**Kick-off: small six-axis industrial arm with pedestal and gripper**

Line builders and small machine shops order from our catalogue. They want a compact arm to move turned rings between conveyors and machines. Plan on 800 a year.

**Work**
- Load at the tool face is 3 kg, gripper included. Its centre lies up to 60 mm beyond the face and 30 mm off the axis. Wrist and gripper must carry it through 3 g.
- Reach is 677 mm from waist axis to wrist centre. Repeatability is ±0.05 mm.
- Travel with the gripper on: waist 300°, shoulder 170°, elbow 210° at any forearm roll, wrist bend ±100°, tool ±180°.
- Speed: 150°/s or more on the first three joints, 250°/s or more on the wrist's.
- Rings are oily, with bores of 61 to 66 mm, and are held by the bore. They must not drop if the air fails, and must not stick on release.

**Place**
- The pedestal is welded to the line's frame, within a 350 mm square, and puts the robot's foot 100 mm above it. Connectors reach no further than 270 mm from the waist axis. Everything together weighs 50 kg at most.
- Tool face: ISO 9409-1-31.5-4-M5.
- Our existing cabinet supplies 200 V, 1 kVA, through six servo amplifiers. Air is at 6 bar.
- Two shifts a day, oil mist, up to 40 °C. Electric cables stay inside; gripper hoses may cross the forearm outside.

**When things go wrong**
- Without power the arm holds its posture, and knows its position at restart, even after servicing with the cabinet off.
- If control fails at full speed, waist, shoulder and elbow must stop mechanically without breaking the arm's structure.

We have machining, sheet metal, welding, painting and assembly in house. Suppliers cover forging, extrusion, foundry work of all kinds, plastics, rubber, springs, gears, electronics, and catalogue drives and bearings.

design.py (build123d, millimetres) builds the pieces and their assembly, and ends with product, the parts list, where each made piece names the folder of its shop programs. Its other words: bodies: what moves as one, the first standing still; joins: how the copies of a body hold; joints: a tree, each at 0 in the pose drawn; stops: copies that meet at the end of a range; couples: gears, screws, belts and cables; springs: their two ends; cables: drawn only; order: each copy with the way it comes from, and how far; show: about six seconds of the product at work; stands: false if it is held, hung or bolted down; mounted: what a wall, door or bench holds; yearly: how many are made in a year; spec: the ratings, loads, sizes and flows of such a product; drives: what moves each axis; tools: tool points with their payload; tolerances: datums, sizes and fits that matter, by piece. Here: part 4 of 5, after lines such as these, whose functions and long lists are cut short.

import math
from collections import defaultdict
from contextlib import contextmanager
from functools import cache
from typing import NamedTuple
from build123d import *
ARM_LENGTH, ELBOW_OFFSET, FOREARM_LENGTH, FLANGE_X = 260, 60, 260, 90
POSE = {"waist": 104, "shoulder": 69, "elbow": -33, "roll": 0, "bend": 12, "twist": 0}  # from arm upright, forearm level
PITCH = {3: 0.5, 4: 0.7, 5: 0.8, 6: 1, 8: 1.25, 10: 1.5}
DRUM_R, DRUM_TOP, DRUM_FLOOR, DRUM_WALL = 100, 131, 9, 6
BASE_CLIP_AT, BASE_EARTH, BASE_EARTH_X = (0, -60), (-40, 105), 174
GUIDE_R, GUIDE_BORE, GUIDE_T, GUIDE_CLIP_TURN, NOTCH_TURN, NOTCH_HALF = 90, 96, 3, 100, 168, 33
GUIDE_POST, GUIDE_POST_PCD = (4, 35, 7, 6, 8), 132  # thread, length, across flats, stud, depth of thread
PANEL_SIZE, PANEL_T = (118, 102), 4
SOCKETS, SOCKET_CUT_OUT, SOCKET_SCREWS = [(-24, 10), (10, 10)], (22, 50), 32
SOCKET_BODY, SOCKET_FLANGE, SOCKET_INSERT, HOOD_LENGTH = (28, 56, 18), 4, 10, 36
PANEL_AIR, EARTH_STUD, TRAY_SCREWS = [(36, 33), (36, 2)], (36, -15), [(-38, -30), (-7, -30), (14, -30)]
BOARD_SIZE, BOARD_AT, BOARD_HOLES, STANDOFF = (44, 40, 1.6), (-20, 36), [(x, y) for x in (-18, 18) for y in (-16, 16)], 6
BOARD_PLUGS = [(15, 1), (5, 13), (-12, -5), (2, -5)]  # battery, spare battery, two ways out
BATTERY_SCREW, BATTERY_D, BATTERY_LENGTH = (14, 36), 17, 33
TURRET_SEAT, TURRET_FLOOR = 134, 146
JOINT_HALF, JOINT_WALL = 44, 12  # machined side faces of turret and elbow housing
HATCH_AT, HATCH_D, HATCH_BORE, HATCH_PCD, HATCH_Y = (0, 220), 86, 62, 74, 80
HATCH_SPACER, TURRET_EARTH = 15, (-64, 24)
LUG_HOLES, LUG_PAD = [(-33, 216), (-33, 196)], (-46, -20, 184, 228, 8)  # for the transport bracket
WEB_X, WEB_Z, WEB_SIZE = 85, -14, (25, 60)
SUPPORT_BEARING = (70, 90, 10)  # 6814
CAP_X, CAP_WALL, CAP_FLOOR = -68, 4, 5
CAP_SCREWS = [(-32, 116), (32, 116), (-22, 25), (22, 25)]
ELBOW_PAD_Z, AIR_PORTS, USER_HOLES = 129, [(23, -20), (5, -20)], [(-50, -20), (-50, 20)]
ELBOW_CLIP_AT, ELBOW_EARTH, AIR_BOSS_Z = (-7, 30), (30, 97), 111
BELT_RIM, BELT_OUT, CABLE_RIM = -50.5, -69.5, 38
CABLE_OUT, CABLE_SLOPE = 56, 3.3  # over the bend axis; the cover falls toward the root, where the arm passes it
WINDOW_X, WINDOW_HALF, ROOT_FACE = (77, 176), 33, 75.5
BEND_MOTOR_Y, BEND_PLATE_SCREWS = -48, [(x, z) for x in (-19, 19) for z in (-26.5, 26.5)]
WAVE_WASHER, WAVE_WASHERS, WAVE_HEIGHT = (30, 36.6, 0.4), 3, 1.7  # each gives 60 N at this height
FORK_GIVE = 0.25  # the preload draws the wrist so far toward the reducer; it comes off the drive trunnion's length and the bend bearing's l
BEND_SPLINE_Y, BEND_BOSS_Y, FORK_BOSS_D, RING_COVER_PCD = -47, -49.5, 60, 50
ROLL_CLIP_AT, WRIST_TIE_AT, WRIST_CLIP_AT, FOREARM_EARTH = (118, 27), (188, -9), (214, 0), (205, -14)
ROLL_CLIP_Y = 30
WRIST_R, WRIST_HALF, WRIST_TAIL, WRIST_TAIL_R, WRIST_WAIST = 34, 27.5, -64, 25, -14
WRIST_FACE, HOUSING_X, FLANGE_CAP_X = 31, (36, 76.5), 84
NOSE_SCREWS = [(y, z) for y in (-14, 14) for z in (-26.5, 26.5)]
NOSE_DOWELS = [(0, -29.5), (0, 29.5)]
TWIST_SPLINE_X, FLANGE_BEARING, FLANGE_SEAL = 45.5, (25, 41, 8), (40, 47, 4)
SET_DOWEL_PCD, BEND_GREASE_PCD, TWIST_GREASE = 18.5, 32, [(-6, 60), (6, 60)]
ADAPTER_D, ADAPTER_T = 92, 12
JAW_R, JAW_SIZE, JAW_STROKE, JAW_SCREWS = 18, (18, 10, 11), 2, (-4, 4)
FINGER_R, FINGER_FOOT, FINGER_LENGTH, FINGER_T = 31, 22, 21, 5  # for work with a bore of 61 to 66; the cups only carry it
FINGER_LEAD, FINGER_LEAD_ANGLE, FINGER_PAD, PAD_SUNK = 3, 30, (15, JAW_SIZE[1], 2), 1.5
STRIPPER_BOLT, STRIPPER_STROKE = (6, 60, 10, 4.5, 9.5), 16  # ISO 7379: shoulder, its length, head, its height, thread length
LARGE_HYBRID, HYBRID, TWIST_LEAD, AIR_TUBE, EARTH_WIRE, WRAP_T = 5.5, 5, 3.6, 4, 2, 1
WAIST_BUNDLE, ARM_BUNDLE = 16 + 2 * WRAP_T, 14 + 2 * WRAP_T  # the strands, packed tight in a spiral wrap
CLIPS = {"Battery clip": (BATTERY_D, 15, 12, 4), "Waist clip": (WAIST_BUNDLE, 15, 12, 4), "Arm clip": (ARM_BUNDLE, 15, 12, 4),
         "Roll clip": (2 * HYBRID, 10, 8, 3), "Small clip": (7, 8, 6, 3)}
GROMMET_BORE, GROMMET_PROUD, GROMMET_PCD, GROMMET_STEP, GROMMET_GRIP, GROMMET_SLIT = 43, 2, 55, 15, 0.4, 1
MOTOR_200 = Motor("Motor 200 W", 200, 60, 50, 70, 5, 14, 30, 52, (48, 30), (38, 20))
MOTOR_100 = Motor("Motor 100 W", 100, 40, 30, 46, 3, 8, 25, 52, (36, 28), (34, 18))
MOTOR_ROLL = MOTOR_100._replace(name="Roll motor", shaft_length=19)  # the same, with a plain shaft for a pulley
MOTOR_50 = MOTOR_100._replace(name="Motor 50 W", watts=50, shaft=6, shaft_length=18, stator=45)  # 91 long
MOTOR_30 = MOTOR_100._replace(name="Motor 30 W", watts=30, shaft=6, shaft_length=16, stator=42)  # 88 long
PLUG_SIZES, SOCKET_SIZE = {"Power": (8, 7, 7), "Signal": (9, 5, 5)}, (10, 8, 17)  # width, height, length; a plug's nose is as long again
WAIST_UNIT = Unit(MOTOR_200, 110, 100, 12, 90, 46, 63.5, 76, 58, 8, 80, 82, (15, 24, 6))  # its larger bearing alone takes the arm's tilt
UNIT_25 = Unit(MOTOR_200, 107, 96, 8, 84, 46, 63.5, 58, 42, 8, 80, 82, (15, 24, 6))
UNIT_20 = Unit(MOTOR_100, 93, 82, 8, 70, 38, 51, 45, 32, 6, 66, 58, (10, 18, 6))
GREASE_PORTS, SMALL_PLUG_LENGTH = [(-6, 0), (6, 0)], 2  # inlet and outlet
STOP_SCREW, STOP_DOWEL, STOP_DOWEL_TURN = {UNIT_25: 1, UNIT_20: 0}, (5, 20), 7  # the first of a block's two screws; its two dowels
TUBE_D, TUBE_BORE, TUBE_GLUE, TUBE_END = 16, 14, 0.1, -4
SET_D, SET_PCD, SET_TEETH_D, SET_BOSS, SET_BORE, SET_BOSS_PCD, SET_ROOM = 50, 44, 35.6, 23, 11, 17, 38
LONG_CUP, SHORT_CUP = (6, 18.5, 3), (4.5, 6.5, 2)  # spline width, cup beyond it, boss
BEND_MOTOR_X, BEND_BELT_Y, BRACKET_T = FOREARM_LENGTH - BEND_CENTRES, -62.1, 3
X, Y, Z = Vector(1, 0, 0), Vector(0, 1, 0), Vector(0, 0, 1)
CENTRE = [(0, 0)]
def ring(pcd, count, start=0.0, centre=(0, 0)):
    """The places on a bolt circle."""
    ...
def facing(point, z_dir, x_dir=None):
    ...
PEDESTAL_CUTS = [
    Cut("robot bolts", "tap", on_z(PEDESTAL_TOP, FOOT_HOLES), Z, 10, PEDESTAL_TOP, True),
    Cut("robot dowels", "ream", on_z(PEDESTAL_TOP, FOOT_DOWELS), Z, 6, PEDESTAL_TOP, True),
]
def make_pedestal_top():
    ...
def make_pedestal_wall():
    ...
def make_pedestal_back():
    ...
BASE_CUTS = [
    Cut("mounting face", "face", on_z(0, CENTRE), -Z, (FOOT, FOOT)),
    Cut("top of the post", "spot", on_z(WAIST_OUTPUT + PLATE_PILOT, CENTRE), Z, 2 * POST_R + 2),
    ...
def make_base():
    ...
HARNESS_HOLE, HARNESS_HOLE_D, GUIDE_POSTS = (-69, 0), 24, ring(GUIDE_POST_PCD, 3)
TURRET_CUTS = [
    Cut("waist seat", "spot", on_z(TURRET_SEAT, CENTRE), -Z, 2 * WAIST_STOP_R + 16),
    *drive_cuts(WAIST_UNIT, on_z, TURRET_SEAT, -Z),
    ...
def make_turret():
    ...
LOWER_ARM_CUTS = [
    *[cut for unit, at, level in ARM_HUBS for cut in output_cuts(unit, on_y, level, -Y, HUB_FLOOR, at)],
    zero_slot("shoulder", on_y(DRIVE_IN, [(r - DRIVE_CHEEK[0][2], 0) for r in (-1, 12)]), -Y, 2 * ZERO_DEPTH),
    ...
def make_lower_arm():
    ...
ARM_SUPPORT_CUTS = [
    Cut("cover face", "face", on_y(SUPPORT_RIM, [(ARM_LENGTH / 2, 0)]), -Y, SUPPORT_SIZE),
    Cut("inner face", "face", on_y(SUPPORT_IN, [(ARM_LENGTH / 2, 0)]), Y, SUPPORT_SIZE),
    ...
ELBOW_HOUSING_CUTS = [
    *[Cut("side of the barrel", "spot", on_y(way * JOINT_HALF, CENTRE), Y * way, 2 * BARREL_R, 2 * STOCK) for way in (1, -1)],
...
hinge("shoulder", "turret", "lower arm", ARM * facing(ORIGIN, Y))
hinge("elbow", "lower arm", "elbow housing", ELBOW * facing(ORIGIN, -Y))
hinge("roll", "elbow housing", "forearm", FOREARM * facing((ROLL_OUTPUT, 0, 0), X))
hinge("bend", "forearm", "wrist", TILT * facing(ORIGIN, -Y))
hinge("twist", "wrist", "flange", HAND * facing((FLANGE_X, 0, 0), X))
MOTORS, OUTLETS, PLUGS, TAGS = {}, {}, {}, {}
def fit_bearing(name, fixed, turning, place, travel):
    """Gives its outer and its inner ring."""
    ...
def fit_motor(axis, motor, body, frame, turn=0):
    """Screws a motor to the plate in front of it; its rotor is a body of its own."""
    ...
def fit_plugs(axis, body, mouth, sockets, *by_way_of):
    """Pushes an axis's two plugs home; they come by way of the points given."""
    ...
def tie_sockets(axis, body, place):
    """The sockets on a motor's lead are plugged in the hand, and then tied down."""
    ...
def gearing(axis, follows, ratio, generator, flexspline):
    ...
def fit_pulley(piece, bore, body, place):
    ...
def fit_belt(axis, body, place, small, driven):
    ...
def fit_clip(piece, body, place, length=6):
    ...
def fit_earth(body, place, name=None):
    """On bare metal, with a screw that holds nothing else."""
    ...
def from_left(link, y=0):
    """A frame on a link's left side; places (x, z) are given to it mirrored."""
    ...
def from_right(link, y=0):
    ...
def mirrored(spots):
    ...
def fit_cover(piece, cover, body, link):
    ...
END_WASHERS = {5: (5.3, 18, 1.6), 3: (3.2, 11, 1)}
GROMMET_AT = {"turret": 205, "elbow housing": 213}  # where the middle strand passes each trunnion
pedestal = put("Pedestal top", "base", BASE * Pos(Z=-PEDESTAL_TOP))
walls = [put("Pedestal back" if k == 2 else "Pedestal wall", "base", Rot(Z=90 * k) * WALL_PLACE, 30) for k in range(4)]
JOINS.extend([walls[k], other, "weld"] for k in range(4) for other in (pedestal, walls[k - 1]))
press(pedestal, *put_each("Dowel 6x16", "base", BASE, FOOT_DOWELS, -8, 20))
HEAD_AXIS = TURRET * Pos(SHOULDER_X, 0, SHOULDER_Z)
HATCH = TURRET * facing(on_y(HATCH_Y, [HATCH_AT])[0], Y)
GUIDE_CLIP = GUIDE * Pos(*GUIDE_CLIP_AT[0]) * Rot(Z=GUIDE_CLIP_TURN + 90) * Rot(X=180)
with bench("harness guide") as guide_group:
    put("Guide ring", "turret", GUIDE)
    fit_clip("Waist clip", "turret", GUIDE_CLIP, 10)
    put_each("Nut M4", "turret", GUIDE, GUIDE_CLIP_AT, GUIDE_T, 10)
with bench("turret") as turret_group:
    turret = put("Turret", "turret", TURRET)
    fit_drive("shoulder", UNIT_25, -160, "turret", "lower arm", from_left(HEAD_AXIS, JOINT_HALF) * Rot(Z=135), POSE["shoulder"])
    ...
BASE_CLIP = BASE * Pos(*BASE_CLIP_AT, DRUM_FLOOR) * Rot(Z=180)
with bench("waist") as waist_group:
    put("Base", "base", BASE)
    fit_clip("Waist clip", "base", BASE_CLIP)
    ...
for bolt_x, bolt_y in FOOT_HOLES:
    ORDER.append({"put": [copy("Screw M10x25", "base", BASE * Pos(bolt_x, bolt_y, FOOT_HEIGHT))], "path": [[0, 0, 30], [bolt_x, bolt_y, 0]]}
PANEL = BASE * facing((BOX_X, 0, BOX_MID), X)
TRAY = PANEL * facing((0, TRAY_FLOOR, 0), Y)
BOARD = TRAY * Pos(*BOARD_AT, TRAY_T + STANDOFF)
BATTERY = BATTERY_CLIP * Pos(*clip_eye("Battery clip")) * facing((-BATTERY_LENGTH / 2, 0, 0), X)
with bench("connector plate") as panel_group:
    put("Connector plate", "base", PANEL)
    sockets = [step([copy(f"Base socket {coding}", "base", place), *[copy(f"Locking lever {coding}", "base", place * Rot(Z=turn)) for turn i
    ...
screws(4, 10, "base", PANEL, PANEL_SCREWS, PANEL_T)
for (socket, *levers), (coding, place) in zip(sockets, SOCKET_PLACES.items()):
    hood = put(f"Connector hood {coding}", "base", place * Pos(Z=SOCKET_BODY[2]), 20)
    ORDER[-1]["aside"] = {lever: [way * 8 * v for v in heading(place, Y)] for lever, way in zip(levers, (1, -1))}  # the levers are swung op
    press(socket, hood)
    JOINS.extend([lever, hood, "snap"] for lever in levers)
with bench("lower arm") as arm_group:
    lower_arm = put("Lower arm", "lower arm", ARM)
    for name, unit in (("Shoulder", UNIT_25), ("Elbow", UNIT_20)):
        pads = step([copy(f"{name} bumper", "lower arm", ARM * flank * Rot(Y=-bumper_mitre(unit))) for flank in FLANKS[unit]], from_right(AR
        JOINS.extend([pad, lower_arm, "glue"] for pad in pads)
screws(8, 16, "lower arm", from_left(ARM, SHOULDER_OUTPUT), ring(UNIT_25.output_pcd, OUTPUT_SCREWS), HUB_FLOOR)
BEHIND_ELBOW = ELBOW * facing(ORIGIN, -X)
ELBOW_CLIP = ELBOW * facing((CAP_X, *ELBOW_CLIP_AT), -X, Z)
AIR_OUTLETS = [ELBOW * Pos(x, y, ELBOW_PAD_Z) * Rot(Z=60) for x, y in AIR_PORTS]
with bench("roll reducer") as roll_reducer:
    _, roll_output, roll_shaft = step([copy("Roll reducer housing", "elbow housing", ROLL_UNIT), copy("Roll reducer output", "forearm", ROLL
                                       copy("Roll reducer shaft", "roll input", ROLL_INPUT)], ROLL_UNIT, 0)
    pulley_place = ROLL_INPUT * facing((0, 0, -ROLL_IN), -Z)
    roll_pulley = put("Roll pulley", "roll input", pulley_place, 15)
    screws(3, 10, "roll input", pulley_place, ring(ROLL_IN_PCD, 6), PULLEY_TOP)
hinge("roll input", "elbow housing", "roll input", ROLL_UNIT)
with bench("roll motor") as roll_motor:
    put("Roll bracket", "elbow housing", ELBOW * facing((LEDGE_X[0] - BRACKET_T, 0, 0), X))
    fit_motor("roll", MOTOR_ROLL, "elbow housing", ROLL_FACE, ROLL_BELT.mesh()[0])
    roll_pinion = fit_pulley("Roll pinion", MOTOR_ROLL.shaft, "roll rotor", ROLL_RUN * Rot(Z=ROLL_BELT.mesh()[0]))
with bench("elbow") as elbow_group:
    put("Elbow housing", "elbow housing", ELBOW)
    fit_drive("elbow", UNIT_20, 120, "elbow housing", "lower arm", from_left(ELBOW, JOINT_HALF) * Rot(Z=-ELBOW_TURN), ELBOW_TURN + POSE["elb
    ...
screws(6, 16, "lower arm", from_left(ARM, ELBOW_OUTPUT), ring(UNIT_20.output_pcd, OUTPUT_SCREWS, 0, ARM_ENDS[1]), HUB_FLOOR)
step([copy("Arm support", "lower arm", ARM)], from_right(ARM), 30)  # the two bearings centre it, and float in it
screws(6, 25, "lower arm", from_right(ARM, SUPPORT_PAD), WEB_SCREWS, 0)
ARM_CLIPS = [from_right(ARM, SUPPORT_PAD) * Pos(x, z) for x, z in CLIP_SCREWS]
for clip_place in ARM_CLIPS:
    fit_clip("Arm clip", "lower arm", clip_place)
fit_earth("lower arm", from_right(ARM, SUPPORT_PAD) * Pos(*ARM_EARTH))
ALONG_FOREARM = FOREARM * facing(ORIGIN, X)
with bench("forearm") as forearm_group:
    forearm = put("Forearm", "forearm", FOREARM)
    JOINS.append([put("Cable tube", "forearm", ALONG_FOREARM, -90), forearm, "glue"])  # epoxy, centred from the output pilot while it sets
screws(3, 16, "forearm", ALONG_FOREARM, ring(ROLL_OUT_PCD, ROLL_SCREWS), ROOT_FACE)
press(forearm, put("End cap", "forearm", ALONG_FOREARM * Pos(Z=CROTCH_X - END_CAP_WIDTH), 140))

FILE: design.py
# ---- bend axis: the wrist body goes into the one-piece fork empty; the trunnions take their bearings on the bench, and go in from outside
FORK = FOREARM * Pos(FOREARM_LENGTH, 0, 0)
NOSE, FLANGE = TILT * facing(ORIGIN, X), HAND * facing(ORIGIN, X)
with bench("wrist body") as wrist_group:
    press(put("Wrist body", "wrist", NOSE), *put_each("Dowel 3x14", "wrist", NOSE, NOSE_DOWELS, WRIST_FACE - 4.5, 15))
step(wrist_group, NOSE, 115)
with bench("cable trunnion") as cable_trunnion:
    press(put("Cable trunnion", "wrist", from_left(TILT)), fit_bearing("Cable bearing", "forearm", "wrist", from_left(FORK, CABLE_SEAT), -20)[1])
    put("Bearing spacer", "wrist", from_left(TILT), -10)
step(cable_trunnion, from_left(TILT), 30)
screws(3, 16, "wrist", from_left(TILT), COLLAR_SCREWS, CABLE_BOSS_Y)
put("Ring cover", "forearm", from_left(FORK, CABLE_BOSS_Y), 15)
put_each("Countersunk screw M3x10", "forearm", from_left(FORK), ring(RING_COVER_PCD, 4, 45), CABLE_COLLAR, 15)

BEND_SET = from_right(FORK, BEND_SPLINE_Y)
BEND_INPUT = from_right(FORK) * Rot(Z=BEND_BELT.mesh()[1])
BEND_FACE, BEND_RUN = (from_right(FOREARM, y) * Pos(BEND_MOTOR_X, 0) for y in (BEND_MOTOR_Y, BEND_BELT_Y))
with bench("drive trunnion") as drive_trunnion:
    wrist_trunnion = put("Drive trunnion", "wrist", from_right(TILT))
    press(wrist_trunnion, fit_bearing("Bend bearing", "forearm", "wrist", from_right(FORK, -BEND_SEAT), -20)[1])
    press(wrist_trunnion, *put_each("Dowel 3x20", "wrist", from_right(TILT), SET_DOWELS, BEND_CUP_END + SHORT_CUP[2] - 20, 25))
for k in range(WAVE_WASHERS):
    put("Wave washer", "forearm", from_right(FORK, -SPRING_FLOOR - k * WAVE_WASHER[2]), 30)
step(drive_trunnion, from_right(TILT), 40)
bend_flexspline = put("Bend flexspline", "wrist", from_right(TILT, BEND_SPLINE_Y + FORK_GIVE), 20)
screws(3, 20, "wrist", from_right(TILT), ring(SET_BOSS_PCD, 6), BEND_CUP_END + SHORT_CUP[2])
put("Bend circular spline", "forearm", BEND_SET, 15)
with bench("bend input") as bend_input:
    input_shaft = put("Input shaft", "bend input", BEND_INPUT)
    press(input_shaft, fit_bearing("Input bearing", "forearm", "bend input", from_right(FORK, -INPUT_RACE[0]), 20)[1])
    bend_generator = put("Bend wave generator", "bend input", BEND_INPUT * Pos(Z=-BEND_SPLINE_Y), -20)
    press(input_shaft, put("Cross pin", "bend input", BEND_INPUT * facing((-5, 0, CROSS_PIN), X), 35))
    press(input_shaft, fit_bearing("Pilot bearing", "wrist", "bend input", from_right(FORK, -PILOT_RACE[0]), -10)[1])
step(bend_input, BEND_SET, 25)
put("Input cap", "forearm", from_right(FORK), 25)
screws(3, 14, "forearm", from_right(FORK), ring(SET_PCD, 6), CAP_FACE)
put_each("Small grease plug", "forearm", from_right(FORK), BEND_GREASE, CAP_FACE, 10)
bend_pulley = fit_pulley("Small pulley", MOTOR_50.shaft, "bend input", BEND_INPUT * Pos(Z=-BEND_BELT_Y))
hinge("bend input", "forearm", "bend input", BEND_SET)
gearing("bend", "bend input", -80, bend_generator, bend_flexspline)
with bench("bend motor") as bend_motor:
    put("Bend bracket", "forearm", BEND_FACE)
    fit_motor("bend", MOTOR_50, "forearm", BEND_FACE * Rot(Z=180), BEND_BELT.mesh()[0] - 180)
    bend_pinion = fit_pulley("Small pulley", MOTOR_50.shaft, "bend rotor", BEND_RUN * Rot(Z=BEND_BELT.mesh()[0]))
step(bend_motor, BEND_FACE, 100)
fit_belt("bend", "forearm", BEND_RUN, bend_pinion, bend_pulley)
screws(4, 10, "forearm", BEND_FACE, BEND_PLATE_SCREWS, BRACKET_T)
fit_plugs("bend", *OUTLETS["bend"], spot(OUTLETS["bend"][1], Z * CABLE_OUT))

# ---- twist drive: its motor's two sockets are passed one by one through the open wrist body and its trunnion, and the leads drawn after as the motor goes in
TWIST_SET, TWIST_CUP = (frame * facing((0, 0, TWIST_SPLINE_X), -Z) for frame in (NOSE, FLANGE))
with bench("twist motor") as twist_motor:
    put("Twist motor plate", "wrist", NOSE)
    fit_motor("twist", MOTOR_30, "wrist", NOSE * Pos(Z=WRIST_FACE))
    twist_generator = put("Twist wave generator", "twist rotor", TWIST_SET, -20)
    put("Set screw M3x4", "twist rotor", TWIST_SET * facing((SHAFT_FLAT + 4, 0, LONG_CUP[0] + 2), X), 35)
step(twist_motor, NOSE, 110)
with bench("tool flange") as flange_group:  # its dowel is pressed in on an anvil, so that no bearing takes the force
    tool_flange = put("Tool flange", "flange", FLANGE)
    press(tool_flange, *put_each("Dowel 5x12", "flange", FLANGE, TOOL_DOWEL, FLANGE_X - 6, 15))
with bench("nose") as nose:
    flange_housing = put("Flange housing", "wrist", NOSE)
    press(flange_housing, *put_each("Dowel 3x14", "wrist", NOSE, CAP_DOWEL, FLANGE_CAP_X - 14.5, 15))
    outer_ring, inner_ring = fit_bearing("Flange bearing", "wrist", "flange", NOSE * Pos(Z=RACE[0]), 15)
    press(put("Flange cap", "wrist", NOSE, 15), put("Flange seal", "wrist", NOSE * facing((0, 0, FLANGE_CAP_X), -Z), -10))
    twist_hub = put("Twist hub", "flange", FLANGE, -45)
    press(flange_housing, outer_ring)
    press(twist_hub, inner_ring, *put_each("Dowel 3x18", "flange", FLANGE, TWIST_DOWEL, CUP_END - LONG_CUP[2], -45))
    step(flange_group, FLANGE, 30)
    gearing("twist", "twist rotor", -50, twist_generator, put("Twist flexspline", "flange", TWIST_CUP, 40))
    screws(3, 18, "flange", TWIST_CUP, ring(SET_BOSS_PCD, 6), LONG_CUP[2] - LONG_CUP[1])
    put("Twist circular spline", "wrist", TWIST_SET, 20)
    screws(3, 12, "wrist", TWIST_SET, ring(SET_PCD, 6), LONG_CUP[0])
    put_each("Grease plug", "wrist", NOSE * facing(ORIGIN, X), TWIST_GREASE, WRIST_HALF, 12)
step(nose, NOSE, 25)
screws(3, 55, "wrist", NOSE, NOSE_SCREWS, FLANGE_CAP_X - NOSE_SUNK)

COLLAR_CLIP = from_left(TILT, CABLE_COLLAR) * Pos(*COLLAR_CLIP_AT) * Rot(Z=COLLAR_CLIP_TURN)
fit_clip("Small clip", "wrist", COLLAR_CLIP)
fit_earth("wrist", from_left(TILT, CABLE_COLLAR) * Pos(*WRIST_EARTH))
BAY_CLIP = from_left(FOREARM, ROLL_CLIP_Y) * Pos(*mirrored([ROLL_CLIP_AT])[0])
FORK_CLIP, FORK_TIE, FORK_EARTH = (from_left(FOREARM, CABLE_RIM) * Pos(*at) for at in mirrored([WRIST_CLIP_AT, WRIST_TIE_AT, FOREARM_EARTH]))
FORK_CLIP *= Rot(Z=180)
fit_clip("Roll clip", "forearm", BAY_CLIP)
fit_clip("Small clip", "forearm", FORK_CLIP)
tie_sockets("twist", "forearm", FORK_TIE * Rot(Z=180))
screws(4, 5, "forearm", FORK_TIE, CENTRE, TIE_T)
fit_earth("forearm", FORK_EARTH)

# ---- covers
BEHIND_HATCH = HATCH * Rot(X=180)
with bench("hatch") as hatch_group:  # it comes off with the connectors of waist and shoulder, whose leads are slack
    put("Turret hatch", "turret", HATCH)
    screws(4, 25, "turret", HATCH, CENTRE, TURRET_HATCH.thickness)
    put("Spacer sleeve", "turret", BEHIND_HATCH, 30)
    tie_sockets("waist", "turret", BEHIND_HATCH * Pos(Z=HATCH_SPACER))
    tie_sockets("shoulder", "turret", BEHIND_HATCH * Pos(Z=HATCH_SPACER + TIE_T) * Rot(Z=180))
    put("Nut M4", "turret", BEHIND_HATCH * Pos(Z=HATCH_SPACER + 2 * TIE_T), 15)
step(hatch_group, HATCH, 40)
screws(4, 8, "turret", HATCH, ring(HATCH_PCD, 4, 45), TURRET_HATCH.thickness)
screws(6, 10, "turret", from_right(TURRET, -HATCH_Y), LUG_HOLES, 0)
fit_cover("Drive cover", DRIVE_COVER, "lower arm", ARM)
fit_cover("Support cover", SUPPORT_COVER, "lower arm", ARM)
step([copy("Elbow cap", "elbow housing", ELBOW)], BEHIND_ELBOW, 50)
screws(4, 12, "elbow housing", BEHIND_ELBOW, mirrored(CAP_SCREWS), CAP_FLOOR - CAP_X)
fit_cover("Belt cover", BELT_COVER, "forearm", FOREARM)
fit_cover("Cable cover", CABLE_COVER, "forearm", FOREARM)

# ---- gripper: three padded fingers spread inside the work, and the sprung ring pushes it off when they shut
GRIPPER = FLANGE * Pos(Z=FLANGE_X)
CHUCK = GRIPPER * Pos(Z=ADAPTER_T)
STRIPPER = GRIPPER * Pos(Z=STRIPPER_BOLT[1])
with bench("stripper") as stripper_group:
    adapter = put("Gripper adapter", "flange", GRIPPER)
    stripper_posts = put_each("Stripper post", "flange", GRIPPER, POSTS, 0, 20)
    press(adapter, *stripper_posts)
    stripper_springs = put_each("Stripper spring", "flange", CHUCK, POSTS, 0, 40)
    stripper_ring = put("Stripper ring", "stripper", STRIPPER, 30)
    stripper_bolts = put_each("Stripper bolt", "stripper", STRIPPER * Rot(X=180), mirrored(POSTS), 0, 80)
step(stripper_group, GRIPPER, 15)
JOINTS.append({"name": "stripper", "type": "slide", "on": "flange", "moves": "stripper", "at": spot(GRIPPER, (*POSTS[0], POST_LENGTH / 2)), "axis": heading(GRIPPER),
               "range": [-STRIPPER_STROKE, 0]})
screws(5, 12, "flange", GRIPPER, TOOL_SCREWS, ADAPTER_T - ADAPTER_SUNK)
JAWS = {f"jaw {k + 1}": CHUCK * Rot(Z=120 * k) for k in range(3)}
chuck_body, *chuck_jaws = step([copy("Chuck body", "flange", CHUCK), *[copy("Chuck jaw", name, place) for name, place in JAWS.items()]], CHUCK, 70)
screws(4, 35, "flange", CHUCK, CHUCK_SCREWS, CHUCK_HEADS)
for name, place in JAWS.items():
    jaw_top = place * Pos(Z=JAW_FLOOR + JAW_SIZE[2])
    finger_place = jaw_top * Pos(FINGER_R, 0) * Rot(Z=180)
    with bench(f"finger of {name}") as finger_group:
        finger = put("Finger", name, finger_place)
        JOINS.append([put("Finger pad", name, finger_place * facing((PAD_SUNK, 0, FINGER_PAD[0] / 2), -X, Z), 10), finger, "glue"])
    step(finger_group, finger_place, 30)
    screws(3, 10, name, jaw_top, [(JAW_R + r, 0) for r in JAW_SCREWS], FINGER_T)
    JOINTS.append({"name": name, "type": "slide", "on": "flange", "moves": name, "at": spot(place, (JAW_R, 0, JAW_FLOOR)), "axis": heading(place, X), "range": [-JAW_STROKE, JAW_STROKE]})
AIR_INLETS = [CHUCK * port * Rot(Z=-125) for port in PORT_PLACES]
for place in AIR_INLETS:
    put("Air fitting", "flange", place, 25)


# ================================================================ harness and hoses

def via(body, frame, point, way):
    return [body, spot(frame, point), heading(frame, way)]


def backward(points):
    return [[body, at, [-v for v in way]] for body, at, way in reversed(points)]


def round_waist(angle, r, z, sense, rise=0):
    return via("base", BASE * Rot(Z=angle), (r, 0, z), (0, sense, rise))


def coil(body, frame, start, end):
    """A slack coil round the frame's z, from start to end, each (angle, radius, z)."""
    turn, wider, rise = (b - a for a, b in zip(start, end))
    count = math.ceil(abs(turn) / 60)
    stations = [[a + (b - a) * k / count for a, b in zip(start, end)] for k in range(count + 1)]
    return [via(body, frame * Rot(Z=angle), (r, 0, z), (wider, r * math.radians(turn), rise)) for angle, r, z in stations]


def through_clip(body, place, piece, way=1, aside=(0, 0)):
    return [via(body, place * Pos(*clip_eye(piece)), (way * end * CLIPS[piece][2] / 2, *aside), X * way) for end in (-1, 1)]


def strand(trunk, r, turn):
    """A strand of a bundle, at its radius and angle from the middle."""
    across, points = Z, []
    for body, at, way in trunk:
        way = Vector(way)
        across = (across - way * across.dot(way)).normalized()
        points.append([body, list(Vector(at) + across.rotate(Axis(ORIGIN, way), turn) * r), list(way)])
    return points


def through_trunnion(body, frame, k):
    """Strand k from inside a housing through its hole in the grommet. In the support cheek it crosses the joint's axis, so its length serves the whole range."""
    row, turn = frame * Rot(Y=-GROMMET_AT[body]), GROMMET_TURNS[GROMMET_ORDER.index(k)]
    out, mouth = X.rotate(Axis.Y, -turn), JOINT_HALF + GROMMET_Z[1]
    hole = out * GROMMET_PCD / 2
    return [via(body, row, hole + X * BEND_R - Y * 20, -X), *[via(body, row, hole - Y * y, -Y) for y in (20 + BEND_R, mouth)],
            via(body, row, hole - Y * mouth - (out + Y) * MOUTH_R, -out)]


def plug_end(axis, kind="Power"):
    body, mouth = PLUGS[axis]
    return via(body, side_by_side(mouth)[kind], (0, 0, PLUG_SIZES[kind][2]), -Z)


def cable(d, finish, *points):
    return {"d": d, "finish": finish, "through": list(points)}


def signal_tail(axis):
    """Brake and encoder cores run on flat from the jacket's end, so that the two plugs pass a bore one behind the other."""
    r = SOCKET_SIZE[0] / 2
    return cable(TAIL_T, "grey plastic", *backward([plug_end(axis)]), via(*PLUGS[axis], (r, 0, PLUG_SIZES["Power"][2] + r), X), plug_end(axis, "Signal"))


def motor_lead(axis, *points):
    """From a motor's gland to its power socket, with the same tail to its signal socket."""
    r, back = SOCKET_SIZE[0] / 2, -SOCKET_SIZE[2]
    return [cable(LARGE_HYBRID, "black rubber", via(*OUTLETS[axis][:2], ORIGIN, Z), *points, via(*PLUGS[axis], (0, 0, back), Z)),
            cable(TAIL_T, "grey plastic", *[via(*PLUGS[axis], at, way) for at, way in (((0, 0, back), -Z), ((r, 0, back - r), X), ((2 * r, 0, back), Z))])]


def in_turret(point, way):
    return via("turret", TURRET, point, way)


def in_elbow(point, way):
    return via("elbow housing", ELBOW, point, way)


def in_forearm(point, way):
    return via("forearm", FOREARM, point, way)


TAIL_T, BEND_R, MOUTH_R = 1.2, 16, 21
# The strands are the hybrid cables of the six axes (0 to 5), the two air tubes (6, 7) and the earth wire (8): radius and angle in each bundle.
WAIST_LAY = [(0, 0), (5.2, 48), (5.5, 106), (5.5, 161), (5.5, 253), (5.5, 312), (6, 207), (6, 358), (7, 282)]
ARM_LAY = {2: (4.5, 170), 3: (4.5, 238), 4: (4.5, 309), 5: (4.5, 51), 6: (0, 0), 7: (4.6, 111), 8: (5, 0)}
GROMMET_ORDER = [2, 6, 7, 8, 3, 4, 5]
LOOP_R, LOOP_LOW = clip_eye("Waist clip")[1] - BASE_CLIP_AT[1], DRUM_FLOOR + clip_eye("Waist clip")[2]
LOOP_HIGH = TURRET_SEAT - GUIDE_POST[1] - GUIDE_T - WAIST_BUNDLE / 2
# One turn in the connector box lets the plate come out 100 for the battery.
SERVICE_LOOP = coil("base", BASE * Pos(122, 0), (-90, 28, 84), (-420, 28, 58))
# A rolling loop between two clips: clockwise along the drum's floor, and folded back under the guide ring. The fold travels half the waist's angle.
# The fold's radius of 34 is too tight for a wrapped bundle. The wrap ends at both clips; between them the greased strands slide on each other, and each bends by itself.
BASE_RUN = [round_waist(-42, LOOP_R, 32, -1, -0.3), *through_clip("base", BASE_CLIP, "Waist clip")]
WAIST_LOOP = [round_waist(-135, LOOP_R, LOOP_LOW, -1), round_waist(-161, LOOP_R - 3, (LOOP_LOW + LOOP_HIGH) / 2, 0, 1),
              *[round_waist(angle, -HARNESS_HOLE[0], LOOP_HIGH, 1) for angle in (-135, -85, -35)]]
TURRET_RUN = [*through_clip("turret", GUIDE_CLIP, "Waist clip"), via("turret", TURRET * Rot(Z=-32), (*HARNESS_HOLE, LOOP_HIGH), -Y),
              *[in_turret((*HARNESS_HOLE, z), Z) for z in (TURRET_SEAT - 8, TURRET_FLOOR + 8)]]
WAIST_TRUNK = SERVICE_LOOP + BASE_RUN + WAIST_LOOP + TURRET_RUN
TURRET_TRUNK = [in_turret((-48, -28, 205), (1, -0.8, 0.8)), in_turret((5, -42, 230), (1, 0, 0.4)), in_turret((55, -25, 256), (1, 0.3, 0.45))]
# At shoulder and elbow the harness is free between the trunnion's grommet and a clip, and its slack lies in the dish of the hub.
ARM_TRUNK = [via("lower arm", ARM, (45, -78, -9), (1, 0, -0.3)), via("lower arm", ARM, (WEB_X - 5, -78, -18), (1, 0, -0.1)),
             *[point for clip in ARM_CLIPS for point in through_clip("lower arm", clip, "Arm clip")], via("lower arm", ARM, (ARM_LENGTH - 50, -77, -21), (1, -0.1, -0.1))]
# Each coil lies between two clips, and opens or closes as its joint turns: angle, radius and level at both ends.
ROLL_COIL = ((-60, 27, 114), (-600, 27, 89))
BEND_COIL = ((68, 30, 43.5), (-450, 26.5, 50))


def from_socket(k):
    u, v = SOCKETS[k // 3]
    return via("base", PANEL, (u, v + 8 * (k % 3), PANEL_T - SOCKET_INSERT), -Z)


def to_arm(k):
    """Strand k from the base through waist and shoulder into the support cheek."""
    return [*strand(WAIST_TRUNK + TURRET_TRUNK, *WAIST_LAY[k]), *through_trunnion("turret", HEAD_AXIS, k)]


def along_arm(k):
    return strand(ARM_TRUNK, *ARM_LAY[k])


def into_elbow(k):
    hole = GROMMET_ORDER.index(k)
    slack = via("lower arm", ARM, (ARM_LENGTH - 17 + hole, -82, -14 - 2 * hole), (1, -0.1, 0.55))
    return [slack, *backward(through_trunnion("elbow housing", ELBOW, k)[1:])]


def to_elbow(k):
    return [*to_arm(k), *along_arm(k), *into_elbow(k)]


def through_roll(k):
    """Bend cable (0), twist cable (1) or earth wire (2): from the clip in the elbow through the tube and the coil to the clip in the forearm."""
    u, v = ((-HYBRID / 2, 0), (HYBRID / 2, 0), (0, 3))[k]
    return [*through_clip("elbow housing", ELBOW_CLIP, "Roll clip", aside=(u, v)), in_elbow((-48, u, ELBOW_OFFSET + v), X), in_elbow((TUBE_END, u, ELBOW_OFFSET + v), X),
            in_forearm((ROOT_FACE - 3, u, v), X), in_forearm((90 - u / 3, u - 5, 7 + v), (0.9, -0.5, 1)), in_forearm((117 + v, 21 + u, 17), (0.1, 1, -0.8)),
            *coil("forearm", ALONG_FOREARM, *[(angle, r + u, x + v) for angle, r, x in ROLL_COIL]),
            in_forearm((91 - v / 2, 22, 22 + u), (0.2, 1, -0.4)), *through_clip("forearm", BAY_CLIP, "Roll clip", aside=(-u, v))]


def round_bend(inside):
    """The coil on the bend axis, from the wrist's end to the forearm's."""
    (start, r0, y0), (end, r1, y1) = BEND_COIL
    return coil("forearm", from_left(FORK), (start - POSE["bend"], r0 - inside, y0), (end, r1 - inside, y1))


def twist_lead(kind, side):
    """From the twist motor's gland through the trunnion, and between two clips round the bend axis to its socket."""
    u, (body, mouth) = side * TWIST_LEAD / 2, PLUGS["twist"]
    return cable(TWIST_LEAD, "black rubber", via(*OUTLETS["twist"][:2], (0, -u, 0), Z), via("wrist", TILT, (-2 - u / 3, 34.2, 2.8 + 0.8 * u), Y),
                 via("wrist", COLLAR_CLIP * Pos(*clip_eye("Small clip")), (0, u + 0.1, 0), X), *round_bend(-u), in_forearm((232 - u / 2, 45.5, 17 + 0.8 * u), (-0.6, -0.75, -1)),
                 *through_clip("forearm", FORK_CLIP, "Small clip", aside=(u, 0)), via(body, side_by_side(mouth)[kind], (0, 0, -SOCKET_SIZE[2]), Z))


def battery_leads(pole, finish):
    """Plus (0) or minus (1): from the cell to the board, and from the board to both sockets."""
    pin = lambda plug: (plug[0] + 2 * pole, plug[1], BOARD_SIZE[2])
    return [cable(1.2, finish, via("base", BATTERY, (2 * pole - 1, 0, 0), -Z), via("base", TRAY, (14, 66 + 2 * pole, 18), -X),
                  via("base", BOARD, (20 + 2 * pole, 12, 14), (-0.5, -1, 0)), via("base", BOARD, pin(BOARD_PLUGS[0]), -Z)),
            *[cable(1.2, finish, via("base", BOARD, pin(plug), Z), via("base", PANEL, (u + 2 * pole, v - 18, PANEL_T - SOCKET_INSERT), Z)) for plug, (u, v) in zip(BOARD_PLUGS[2:], SOCKETS)]]


def from_tag(name, angle):
    body, place = TAGS[name]
    return via(body, place * Rot(Z=angle), (4, 0, 1), (1, 0, 0.3))


def to_tag(name, angle):
    return backward([from_tag(name, angle)])[0]


def earth_wire(*points):
    return cable(EARTH_WIRE, "green and yellow plastic", *points)


def air_line(k):
    return cable(AIR_TUBE, "blue plastic", via("base", PANEL, (*PANEL_AIR[k], PANEL_T - UNION_STEM), -Z), via("base", BASE, (154, 5, 96 - 14 * k), -Y), *to_elbow(6 + k),
                 in_elbow((-40 - 3 * k, -22.5, 16 - 7 * k), (-0.4, -0.5, 1)), in_elbow((-30 - 6 * k, -29, 66), (0.2, 0, 1)),
                 in_elbow((-8 - 4 * k, -31, 89 + 7 * k), (1, 0.1, 0.2)), *[in_elbow((*AIR_PORTS[k], z), Z) for z in (AIR_BOSS_Z + 3 * k, ELBOW_PAD_Z - UNION_STEM)])

def hose(k):
    """Outside: from the elbow housing across the forearm, and back in a bight that pays out whichever way roll and twist turn."""
    x = 9 * k
    return cable(8, "black rubber", via("elbow housing", AIR_OUTLETS[k], (UNION_NOSE, 0, UNION_HEIGHT), X), in_forearm((100, 22 + x, 56), (1, 0.2, -0.15)),
                 in_forearm((176 + x, 14 + x / 2, 51), (0.6, -1, 0)), in_forearm((198 + x, -46, 52), (0.45, -1, -0.1)),
                 in_forearm((232 + x, -80, 16 + x / 2), (0.3, 0.1, -1)), in_forearm((296 + x, -83 + 1.5 * x, -38 + x), (1, 0.3 * k, 0.1)),
                 via("flange", AIR_INLETS[k], (UNION_NOSE, 0, FITTING_HEIGHT), -X))


EARTH_WAY, UNDER_BUSH = to_arm(8), len(WAIST_TRUNK) - 2
CABLES = [
    cable(LARGE_HYBRID, "black rubber", from_socket(0), *WAIST_TRUNK, *TURRET_TRUNK[:2], in_turret((62, 10, 236), Y), plug_end("waist")),
    cable(LARGE_HYBRID, "black rubber", from_socket(1), *strand(WAIST_TRUNK, *WAIST_LAY[1]), in_turret((-72, 22, 232), Y), in_turret((-56, 52, 208), (1, 0.6, -1)), plug_end("shoulder")),
    cable(HYBRID, "black rubber", from_socket(2), *to_elbow(2), in_elbow((-41, 17, 10), (-1, 0.3, 0.6)), in_elbow((-55, -1, 27), (0.3, -1, 0.1)), plug_end("elbow")),
    cable(HYBRID, "black rubber", from_socket(3), *to_elbow(3), in_elbow((-47, -18, 0), (-0.5, -0.4, 1)), in_elbow((-50, -20, 31), (-0.5, 0, 1)),
          in_elbow((-80, -19, 42), -X), in_elbow((-100, -12, 59), (0, 0.4, 1)), plug_end("roll")),
    cable(HYBRID, "black rubber", from_socket(4), *to_elbow(4), in_elbow((-34, -12, -19), (-1, 0.3, 0.8)), *through_roll(0),
          in_forearm((145, 33, 21), (1, -0.3, 0.4)), in_forearm((170, 30, 0), (-0.2, 0, -1)), in_forearm((141, 40, -23), (-1, 0.4, 0.5)), plug_end("bend")),
    cable(HYBRID, "black rubber", from_socket(5), *to_elbow(5), in_elbow((-28, -4, -25), (-1, 0.7, 1)), *through_roll(1), in_forearm((142, 39, 22), X), plug_end("twist")),
    *motor_lead("waist", in_turret((52, 0, 222), Z), in_turret((0, 10, 256), (-1, 0.3, 0)), in_turret((-40, 38, 246), Y)),
    *motor_lead("shoulder", in_turret((100, 5, 250), (-1, 1, -1)), in_turret((60, 50, 205), (-1, 0.5, -0.4))),
    twist_lead("Power", 1),
    twist_lead("Signal", -1),
    *[cable(WAIST_BUNDLE, "black plastic", *run) for run in (BASE_RUN, TURRET_RUN)],  # polyethylene spiral wrap, round the strands where they lie still
    cable(ARM_BUNDLE, "black plastic", *ARM_TRUNK),
    *[signal_tail(axis) for axis in POSE],
    *[air_line(k) for k in range(2)],
    *[hose(k) for k in range(2)],
    *battery_leads(0, "red plastic"),
    *battery_leads(1, "black plastic"),
    earth_wire(via("base", PANEL, (SOCKETS[1][0] + 6, SOCKETS[1][1] - 13, PANEL_T - SOCKET_INSERT), -Z), via("base", BASE, (151, 20, 49), (0.3, 0.3, -0.8)), to_tag("plate", 180)),
    earth_wire(from_tag("plate", -50), via("base", BASE, (140, 42, 98), (-0.5, 0, 1)), via("base", BASE, (115, 0, 102), -Y), via("base", BASE, (160, -44, 84), X), to_tag("base", -90)),
    earth_wire(from_tag("base", -70), *EARTH_WAY[:UNDER_BUSH], to_tag("turret", 90)),
    earth_wire(from_tag("turret", 170), in_turret((-75, 17, 119), (0.5, -1, -0.8)), *EARTH_WAY[UNDER_BUSH:], *along_arm(8)[:4], to_tag("lower arm", -120)),
    earth_wire(from_tag("lower arm", -60), *along_arm(8)[4:], *into_elbow(8), in_elbow((-48, -29, 10), (-0.1, -0.2, 1)), in_elbow((-52, -30, 50), (-1, 0, 1)),
               in_elbow((-101, 4, 71), Y), to_tag("elbow housing", 110)),
    earth_wire(from_tag("elbow housing", 90), in_elbow((-58, 18, 45), (-0.2, -1, -0.6)), in_elbow((-67, 10, 10), -X), *through_roll(2),
               in_forearm((146, 44, 19), X), in_forearm((175, 45, -12), (1, 0, -1)), to_tag("forearm", 160)),
    earth_wire(from_tag("wrist", -20), *round_bend(4.8)[2:], in_forearm((222, 44, -4), (-0.3, -0.4, -1)), to_tag("forearm", 0)),
]


# ================================================================ parts list

CAST, BAR, STEEL, MILD = "aluminium A356", "aluminium 6061-T6", "steel C45", "mild steel S235"  # the foundry heat-treats the castings to T6 before they are milled
BRASS, NITRILE, URETHANE = "brass C360", "rubber NBR", "TPU"  # the urethane is 95 Shore A
WHITE, GREY = "#e4e7e1 paint", "#8b9499 paint"


def thread(m, start, end, male=False):
    return {"male": male, "d": m, "pitch": PITCH[m], "from": list(start), "to": list(end)}


def threads(cuts):
    return [thread(cut.d, at, at - cut.out * cut.depth) for cut in cuts if cut.kind == "tap" for at in cut.at]


def made(name, material, finish, cuts=()):
    return {name: {"folder": name.lower().replace(" ", "_"), "material": material, "finish": finish, "threads": threads(cuts)}}


def bought(what, material, finish, grams, threads=(), **more):
    return {"bought": what, "material": material, "finish": finish, "grams": grams, "threads": list(threads), **more}


def standoff_threads(m, length, _, stud, depth):
    return [thread(m, ORIGIN, Z * -stud, True), thread(m, Z * length, Z * (length - depth))]


def motor_pieces(motor, torque, grams):
    name, length = motor.name, motor.stator + motor.brake[1] + motor.encoder[1]
    what = (f"AC servo motor 200 V {motor.watts} W, {torque} N m, with 24 V spring brake and absolute encoder, {length} long, "
            f"sealed shaft {motor.shaft} x {motor.shaft_length} made to order")
    end = [thread(SHAFT_KEYS[motor][0], Z * motor.shaft_length, Z * (motor.shaft_length - 13))] if motor in SHAFT_KEYS else []
    return {f"{name} stator": bought(what, "steel", "black paint", grams[0]), f"{name} rotor": bought(what, "steel", "bright steel", grams[1], end),
            f"{name} brake": bought(what, "steel", "grey steel", grams[2]), f"{name} encoder": bought(what, "PBT-GF30", "#8c1d18 plastic", grams[3])}


def unit_pieces(name, unit, what, grams):
    what = f"strain wave reducer with crossed roller bearing, {what}"
    return {f"{name} reducer housing": bought(what, "alloy steel", "grey steel", grams[0]),
            f"{name} reducer output": bought(what, "bearing steel", "bright steel", grams[1], threads(unit_threads(unit))),
            f"{name} wave generator": bought(what, "bearing steel", "bright steel", grams[2])}


def set_pieces(name, what, grams, cuts=()):
    return {f"{name} circular spline": bought(what, "cast iron", "grey steel", grams[0]), f"{name} flexspline": bought(what, "alloy steel", "bright steel", grams[1]),
            f"{name} wave generator": bought(what, "bearing steel", "bright steel", grams[2], threads(cuts))}


def bearing_pieces(name, what, grams):
    return {f"{name} bearing {side} ring": bought(what, "bearing steel", "ground steel", share * grams) for side, share in (("outer", 0.6), ("inner", 0.4))}


def connector_pieces(coding):
    rating = f"38 poles, 250 V 8.5 A, coding {coding}"
    socket = f"rectangular connector socket with two locking levers, {rating}"
    return {f"Base socket {coding}": bought(socket, "aluminium", GREY, 110),
            f"Locking lever {coding}": bought(socket, "stainless steel", "bright steel", 6, flexible=True),
            f"Connector hood {coding}": bought(f"rectangular connector plug with hood, {rating}", "aluminium", "#8f8d88 paint", 140)}


ROLL_REDUCER = "hollow-shaft strain wave reducer with crossed roller bearing and output pilot, size 17, 50:1, 16 N m"
AIR_CHUCK = "three-jaw pneumatic gripper, air cylinder bore 40, 6 bar, 4 mm a jaw, with spring-held grip on loss of air"
PIECES = {
    **made("Pedestal top", MILD, "#5f8a55 paint", PEDESTAL_CUTS),
    **made("Pedestal wall", MILD, "#5f8a55 paint"),
    **made("Pedestal back", MILD, "#5f8a55 paint"),
    **made("Base", CAST, GREY, BASE_CUTS),
    **made("Turret", CAST, WHITE, TURRET_CUTS),
    **made("Lower arm", CAST, WHITE, LOWER_ARM_CUTS),
    **made("Arm support", CAST, WHITE, ARM_SUPPORT_CUTS),
    **made("Elbow housing", CAST, WHITE, ELBOW_HOUSING_CUTS),
    **made("Elbow cap", CAST, WHITE),
    **made("Forearm", CAST, WHITE, FOREARM_CUTS),
    **made("Drive cover", "ABS", "#e4e7e1 plastic"),
    **made("Support cover", "ABS", "#e4e7e1 plastic"),
    **made("Belt cover", "ABS", "#e4e7e1 plastic"),
    **made("Cable cover", "ABS", "#e4e7e1 plastic"),
    **made("Trunnion", BAR, WHITE),
    **made("Wrist body", BAR, WHITE, WRIST_BODY[1]),
    **made("Twist motor plate", BAR, WHITE, TWIST_MOTOR_PLATE[1]),
    **made("Flange housing", BAR, WHITE, FLANGE_HOUSING[1]),
    **made("Waist motor plate", BAR, "aluminium", WAIST_MOTOR_PLATE[1]),
    **made("Large motor plate", BAR, "aluminium", LARGE_MOTOR_PLATE[1]),
    **made("Small motor plate", BAR, "aluminium", SMALL_MOTOR_PLATE[1]),
    **made("Roll pulley", BAR, "aluminium"),
    **made("Input cap", BAR, "aluminium", INPUT_CAP[1]),
    **made("Flange cap", BAR, "#2b2926 anodised"),
    **made("Gripper adapter", BAR, "#2b2926 anodised", GRIPPER_ADAPTER[1]),
    **made("Stripper ring", BAR, "#2b2926 anodised", STRIPPER_RING[1]),
    **made("Finger", BAR, "#2b2926 anodised"),
    **made("Finger pad", NITRILE, "black rubber"),
    **made("Trunnion grommet", NITRILE, "black rubber"),
    **made("Stripper post", BRASS, "brass"),
    **made("Stripper spring", "spring steel", "blackened steel"),
    **made("Waist stop pin", STEEL, "blackened steel"),  # from quenched and tempered bar, 490 MPa
    **made("Shoulder bumper", URETHANE, "#d08a20 plastic"),
    **made("Elbow bumper", URETHANE, "#d08a20 plastic"),
    **made("Shoulder stop block", STEEL, "blackened steel"),
    **made("Elbow stop block", STEEL, "blackened steel"),
    **made("Drive trunnion", STEEL, "blackened steel"),
    **made("Cable trunnion", STEEL, "blackened steel", CABLE_TRUNNION[1]),
    **made("Bearing spacer", STEEL, "blackened steel"),
    **made("Input shaft", STEEL, "blackened steel"),
    **made("Twist hub", STEEL, "blackened steel"),
    **made("Tool flange", STEEL, "blackened steel", TOOL_FLANGE[1]),
    **made("Cable tube", "PA6", "grey plastic"),
    **made("Connector plate", MILD, GREY, CONNECTOR_PLATE.cuts),
    **made("Turret hatch", MILD, WHITE),
    **made("Ring cover", MILD, "zinc steel"),
    **made("Guide ring", MILD, "zinc steel"),
    **made("Roll bracket", MILD, "zinc steel", ROLL_BRACKET.cuts),
    **made("Belt hatch", MILD, WHITE),
    **made("Bend bracket", MILD, "zinc steel", BEND_BRACKET.cuts),
    **made("Battery tray", MILD, "zinc steel"),
    **made("Backup board", "FR4", "green"),
    **motor_pieces(MOTOR_200, 0.64, (720, 260, 460, 60)),
    **motor_pieces(MOTOR_100, 0.32, (360, 110, 200, 40)),
    **motor_pieces(MOTOR_ROLL, 0.32, (360, 110, 200, 40)),
    **motor_pieces(MOTOR_50, 0.16, (290, 80, 200, 40)),
    **motor_pieces(MOTOR_30, 0.095, (250, 70, 200, 40)),
    **unit_pieces("Waist", WAIST_UNIT, "unit 25 with the large bearing, 120 to 1, 67 N m, tilting moment 258 N m", (1050, 520, 190)),
    **unit_pieces("Shoulder", UNIT_25, "unit 25, 160 to 1, 67 N m, two 5 H7 holes in its flange to order", (1000, 310, 190)),
    **unit_pieces("Elbow", UNIT_20, "unit 20, 120 to 1, 40 N m, two 5 H7 holes in its flange to order", (680, 180, 120)),
    "Roll reducer housing": bought(ROLL_REDUCER, "alloy steel", "grey steel", 680),
    "Roll reducer output": bought(ROLL_REDUCER, "bearing steel", "bright steel", 200, threads(ROLL_OUTPUT_THREADS)),
    "Roll reducer shaft": bought(ROLL_REDUCER, "alloy steel", "bright steel", 120, threads(ROLL_INPUT_THREADS)),
    **set_pieces("Bend", "strain wave reducer, short cup component set 14, 80 to 1, 5.4 N m", (32, 10, 22)),
    **set_pieces("Twist", "strain wave reducer, cup component set 14, 50 to 1, 5.4 N m", (45, 18, 27), GENERATOR_THREAD),
    **bearing_pieces("Support", "sealed ball bearing 6814, 70 x 90 x 10", 135),
    **bearing_pieces("Bend", "sealed ball bearing 6805, 25 x 37 x 7", 22),
    **bearing_pieces("Cable", "sealed ball bearing 6806, 30 x 42 x 7", 25),
    **bearing_pieces("Pilot", "shielded ball bearing 684, 4 x 9 x 4, radial play MC5", 1),
    **bearing_pieces("Input", "sealed ball bearing 696, 6 x 15 x 5, radial play MC5", 4),
    **bearing_pieces("Flange", "crossed roller bearing 25 x 41 x 8, split outer ring, 3.83 kN", 50),
    "Small pulley": bought("timing pulley HTD 3M, 25 teeth, 6 mm belt, bore 6", "aluminium 6061", "aluminium", 9, threads(pulley_thread(MOTOR_50.shaft))),
    "Roll pinion": bought("timing pulley HTD 3M, 25 teeth, 6 mm belt, bore 8", "aluminium 6061", "aluminium", 9, threads(pulley_thread(MOTOR_ROLL.shaft))),
    "Wave washer": bought("wave spring washer for a 37 bearing, 30 x 36.6 x 0.4, 3.2 high when free, 60 N at 1.7", "spring steel", "blackened steel", 1.1, flexible=True),
    "Stop dowel": bought("hardened dowel pin ISO 8734 5 m6 x 20", "hardened steel", "ground steel", 3),
    "Roll belt": bought("timing belt round-tooth 3 mm, 6 wide, endless, 174 long, 58 teeth", "rubber", "black rubber", 2.5, flexible=True),
    "Bend belt": bought("timing belt round-tooth 3 mm, 6 wide, endless, 303 long, 101 teeth", "rubber", "black rubber", 4, flexible=True),
    "Large shaft seal": bought("shaft seal 15 x 24 x 6", "rubber NBR", "black rubber", 3),
    "Small shaft seal": bought("shaft seal 10 x 18 x 6", "rubber NBR", "black rubber", 2),
    "Flange seal": bought("shaft seal 40 x 47 x 4", "rubber NBR", "black rubber", 3),
    "Large O ring": {"bought": "ORING 77x1.5"},
    "Small O ring": {"bought": "ORING 63x1.5"},
    "End cap": bought("rubber-cased sealing cap 47 x 6.5", "rubber NBR", "black rubber", 12),  # a steel cup whose 0.6 of rubber is squeezed 20%
    "Harness bush": bought("split rubber cable grommet 24 x 18", "rubber NBR", "black rubber", 4),
    "Stripper bolt": bought("shoulder screw 6 x 60, M5, ISO 7379, 12.9", "alloy steel 12.9", "blackened steel", 17, [thread(5, ORIGIN, Z * -STRIPPER_BOLT[4], True)]),
    "Large key": bought("parallel key DIN 6885 A 5 x 5 x 12", "steel C45", "bright steel", 2),
    "Small key": bought("parallel key DIN 6885 A 3 x 3 x 8", "steel C45", "bright steel", 0.5),
    "Large end washer": bought("large washer 5.3 x 18 x 1.6", "steel", "zinc steel", 3),
    "Small end washer": bought("large washer 3.2 x 11 x 1", "steel", "zinc steel", 0.7),
    "Cross pin": bought("spring pin ISO 8752 2 x 10", "spring steel", "blackened steel", 0.2),
    "Grease plug": {"bought": "ISO4026 M6x6"},
    "Small grease plug": bought("headed screw plug M3 x 2 with captive seal", "brass", "nickel", 0.6, [thread(3, ORIGIN, Z * -SMALL_PLUG_LENGTH, True)]),
    "Lock nut": {"bought": "ISO4035 M10"},
    **{name: bought(f"cushioned P-clip {bore}", "steel", "zinc steel", round(bore * width / 25)) for name, (bore, _, width, _) in CLIPS.items()},
    "Cable tie": bought("cable tie 3.6 x 150 with screw eye M4", "PA6", "white plastic", 0.8),
    "Spacer sleeve": bought("spacer sleeve 4.3 x 8 x 15", "brass", "nickel", 4),
    "Standoff": bought("hexagon standoff M3 x 6, male and female", "brass", "brass", 1.2, standoff_threads(*BOARD_POST)),
    "Guide post": bought("hexagon standoff M4 x 35, male and female", "steel", "zinc steel", 11, standoff_threads(*GUIDE_POST)),
    "Toothed washer": bought("serrated lock washer DIN 6798 A 4.3", "spring steel", "zinc steel", 0.2),
    "Earth tag": bought("ring terminal M4", "copper", "tin", 0.3),
    "Battery": bought("lithium primary cell ER17330, 3.6 V, with leads and plug", "steel", "#5a2d82 plastic", 13),
    **{f"{kind} {half}": bought(f"keyed and latched crimp connector {half}, {rating}", "PA6", "black plastic", 2) for half in ("plug", "socket")
       for kind, rating in (("Power", "4 poles at 3 mm, 600 V 8.5 A"), ("Signal", "8 poles at 2 mm, 250 V 2 A"))},
    **connector_pieces("A"),
    **connector_pieces("B"),
    "Air union": bought("push-in bulkhead swivel elbow M10, 4 to 8 mm", "brass", "black plastic", 18, [thread(10, ORIGIN, Z * -UNION_STEM, True)]),
    "Air fitting": bought("push-in long swivel elbow fitting M5, 8 mm", "brass", "nickel", 16, [thread(5, ORIGIN, Z * -4, True)]),
    "Chuck body": bought(AIR_CHUCK, "aluminium", "#3a332c paint", 310, [thread(5, spot(port), spot(port, Z * -6)) for port in PORT_PLACES]),
    "Chuck jaw": bought(AIR_CHUCK, "steel", "blackened steel", 15, threads(JAW_THREADS)),
    **{name: {"bought": name.replace(kind, standard), "finish": "blackened steel"} for name in PLACES
       for kind, standard in (("Screw", "ISO4762"), ("Set screw", "ISO4026"), ("Countersunk screw", "ISO10642"), ("Dowel", "ISO2338"), ("Nut", "ISO4032")) if name.startswith(kind)},
    "Screw M6x10": {"bought": "ISO4762 M6x10", "finish": WHITE},  # they plug the transport threads, and are painted with the turret
}

DOWEL_POSITION = 0.02  # the zone of a dowel hole's axis in the wrist; the mill's zero is clocked in on the datums


def dowelled(cuts, *datums):
    """The datums are the seating face, then the register."""
    holes = [{"at": list(at - cut.out * cut.depth / 2), "d": cut.d, "size": "H7", "position": DOWEL_POSITION} for cut in cuts if cut.kind == "ream" for at in cut.at]
    return {"general": "ISO 2768-mK", "datums": [list(at) for at in datums], "features": holes}

TOLERANCES = {
    "Wrist body": dowelled(WRIST_BODY[1], (0, WRIST_R - 1, WRIST_FACE), (0, WRIST_R, 0)),
    "Twist motor plate": dowelled(TWIST_MOTOR_PLATE[1], (0, WRIST_R - 1, WRIST_FACE), (0, MOTOR_30.spigot / 2, WRIST_FACE + 1)),
    "Flange housing": dowelled(FLANGE_HOUSING[1], (0, WRIST_R - 1, HOUSING_X[0]), (0, SET_D / 2, HOUSING_X[0] + 1)),
    "Twist hub": dowelled(TWIST_HUB[1], (RACE_SHOULDER - 1, 0, CUP_END), (HUB_PILOT_R, 0, CUP_END - 1)),
    "Drive trunnion": dowelled(DRIVE_TRUNNION[1], (SET_BOSS / 2, 0, BEND_CUP_END), (BOSS_PILOT_R, 0, BEND_CUP_END + 1)),
}

# rated and peak N m: motor torque x ratio x efficiency, or the reducer's limit if that is lower; degrees a second
# The roll's sealed hollow reducer drags 0.27 N m: its rated 8 N m ask (0.27 + 8 / 50) x 25 / 40 = 0.27 N m of the motor's 0.32.
RATINGS = {"waist": (57, 167, 210), "shoulder": (67, 176, 170), "elbow": (28, 85, 225), "roll": (8, 24, 300), "bend": (5.4, 16, 300), "twist": (3.3, 10, 420)}


def move(seconds, jaws, stripper, *angles):
    axes = {axis: angle - POSE[axis] for axis, angle in zip(POSE, angles)}
    return {"move": {**axes, **{name: jaws * JAW_STROKE for name in JAWS}, "stripper": -stripper * STRIPPER_STROKE}, "seconds": seconds}


def placed(piece, shape):
    return [place * shape for place in PLACES[piece]]


if __name__ == "__main__":
    assembly = Compound(children=[
        *placed("Pedestal top", make_pedestal_top()),  # Pedestal top
        *placed("Pedestal wall", make_pedestal_wall()),  # Pedestal wall
        *placed("Pedestal back", make_pedestal_back()),  # Pedestal back
        *placed("Dowel 6x16", make_pin(6, 16)),  # Dowel 6x16
        *placed("Turret", make_turret()),  # Turret
        *placed("Large motor plate", make_large_motor_plate()),  # Large motor plate
        *placed("Large shaft seal", make_lip_seal(*UNIT_25.seal)),  # Large shaft seal
        *placed("Large O ring", make_o_ring(UNIT_25)),  # Large O ring
        *placed("Motor 200 W stator", make_stator(MOTOR_200)),  # Motor 200 W stator
        *placed("Motor 200 W brake", make_brake(MOTOR_200)),  # Motor 200 W brake
        *placed("Motor 200 W encoder", make_encoder(MOTOR_200)),  # Motor 200 W encoder
        *placed("Motor 200 W rotor", make_rotor(MOTOR_200)),  # Motor 200 W rotor
        *placed("Large key", make_key(MOTOR_200)),  # Large key
        *placed("Shoulder wave generator", make_unit_generator(UNIT_25)),  # Shoulder wave generator
        *placed("Large end washer", make_ring(*END_WASHERS[5])),  # Large end washer
        *placed("Shoulder reducer output", make_unit_output(UNIT_25)),  # Shoulder reducer output
        *placed("Shoulder reducer housing", make_unit_housing(UNIT_25)),  # Shoulder reducer housing
        *placed("Grease plug", make_set_screw(6, 6)),  # Grease plug
        *placed("Small grease plug", make_screw(3, SMALL_PLUG_LENGTH)),  # Small grease plug
        *placed("Shoulder stop block", make_shoulder_stop_block()),  # Shoulder stop block
        *placed("Stop dowel", make_pin(*STOP_DOWEL)),  # Stop dowel
        *placed("Waist motor plate", make_waist_motor_plate()),  # Waist motor plate
        *placed("Waist wave generator", make_unit_generator(WAIST_UNIT)),  # Waist wave generator
        *placed("Waist reducer output", make_unit_output(WAIST_UNIT)),  # Waist reducer output
        *placed("Waist reducer housing", make_unit_housing(WAIST_UNIT)),  # Waist reducer housing
        *placed("Waist stop pin", make_waist_stop_pin()),  # Waist stop pin
        *placed("Harness bush", make_harness_bush()),  # Harness bush
        *placed("Trunnion", make_trunnion()),  # Trunnion
        *placed("Trunnion grommet", make_trunnion_grommet()),  # Trunnion grommet
        *placed("Guide ring", make_guide_ring()),  # Guide ring
        *placed("Guide post", make_standoff(*GUIDE_POST)),  # Guide post
        *placed("Support bearing outer ring", make_outer_ring(*SUPPORT_BEARING)),  # Support bearing outer ring
        *placed("Support bearing inner ring", make_inner_ring(*SUPPORT_BEARING)),  # Support bearing inner ring
        *placed("Base", make_base()),  # Base
        *placed("Waist clip", make_clip("Waist clip")),  # Waist clip
        *placed("Arm clip", make_clip("Arm clip")),  # Arm clip
        *placed("Battery clip", make_clip("Battery clip")),  # Battery clip
        *placed("Connector plate", make_connector_plate()),  # Connector plate
        *placed("Base socket A", make_base_socket("A")),  # Base socket A
        *placed("Base socket B", make_base_socket("B")),  # Base socket B
        *placed("Locking lever A", make_locking_lever()),  # Locking lever A
        *placed("Locking lever B", make_locking_lever()),  # Locking lever B
        *placed("Air union", make_air_union()),  # Air union
        *placed("Lock nut", make_nut(10, 16, 5)),  # Lock nut
        *placed("Earth tag", make_ring(4.3, 8, 1)),  # Earth tag
        *placed("Toothed washer", make_ring(4.3, 8, 1)),  # Toothed washer
        *placed("Battery tray", make_battery_tray()),  # Battery tray
        *placed("Standoff", make_standoff(*BOARD_POST)),  # Standoff
        *placed("Nut M3", make_nut(3, 5.5, 2.4)),  # Nut M3
        *placed("Backup board", make_backup_board()),  # Backup board
        *placed("Battery", make_pin(BATTERY_D, BATTERY_LENGTH)),  # Battery
        *placed("Nut M4", make_nut(4, 7, 3.2)),  # Nut M4
        *placed("Connector hood A", make_connector_hood("A")),  # Connector hood A
        *placed("Connector hood B", make_connector_hood("B")),  # Connector hood B
        *placed("Lower arm", make_lower_arm()),  # Lower arm
        *placed("Shoulder bumper", make_shoulder_bumper()),  # Shoulder bumper
        *placed("Elbow bumper", make_elbow_bumper()),  # Elbow bumper
        *placed("Roll reducer housing", make_roll_reducer_housing()),  # Roll reducer housing
        *placed("Roll reducer output", make_roll_reducer_output()),  # Roll reducer output
        *placed("Roll reducer shaft", make_roll_reducer_shaft()),  # Roll reducer shaft
        *placed("Roll pulley", make_roll_pulley()),  # Roll pulley
        *placed("Roll bracket", make_roll_bracket()),  # Roll bracket
        *placed("Roll motor stator", make_stator(MOTOR_ROLL)),  # Roll motor stator
        *placed("Roll motor brake", make_brake(MOTOR_ROLL)),  # Roll motor brake
        *placed("Roll motor encoder", make_encoder(MOTOR_ROLL)),  # Roll motor encoder
        *placed("Roll motor rotor", make_rotor(MOTOR_ROLL)),  # Roll motor rotor
        *placed("Roll pinion", make_small_pulley(MOTOR_ROLL.shaft)),  # Roll pinion
        *placed("Motor 50 W stator", make_stator(MOTOR_50)),  # Motor 50 W stator
        *placed("Motor 50 W brake", make_brake(MOTOR_50)),  # Motor 50 W brake
        *placed("Motor 50 W encoder", make_encoder(MOTOR_50)),  # Motor 50 W encoder
        *placed("Motor 50 W rotor", make_rotor(MOTOR_50)),  # Motor 50 W rotor
        *placed("Small pulley", make_small_pulley(MOTOR_50.shaft)),  # Small pulley
        *placed("Set screw M3x6", make_set_screw(3, 6)),  # Set screw M3x6
        *placed("Power plug", make_plug("Power")),  # Power plug
        *placed("Signal plug", make_plug("Signal")),  # Signal plug
        *placed("Roll clip", make_clip("Roll clip")),  # Roll clip
        *placed("Belt hatch", make_belt_hatch()),  # Belt hatch
        *placed("Elbow housing", make_elbow_housing()),  # Elbow housing
        *placed("Small motor plate", make_small_motor_plate()),  # Small motor plate
        *placed("Small shaft seal", make_lip_seal(*UNIT_20.seal)),  # Small shaft seal
        *placed("Small O ring", make_o_ring(UNIT_20)),  # Small O ring
        *placed("Motor 100 W stator", make_stator(MOTOR_100)),  # Motor 100 W stator
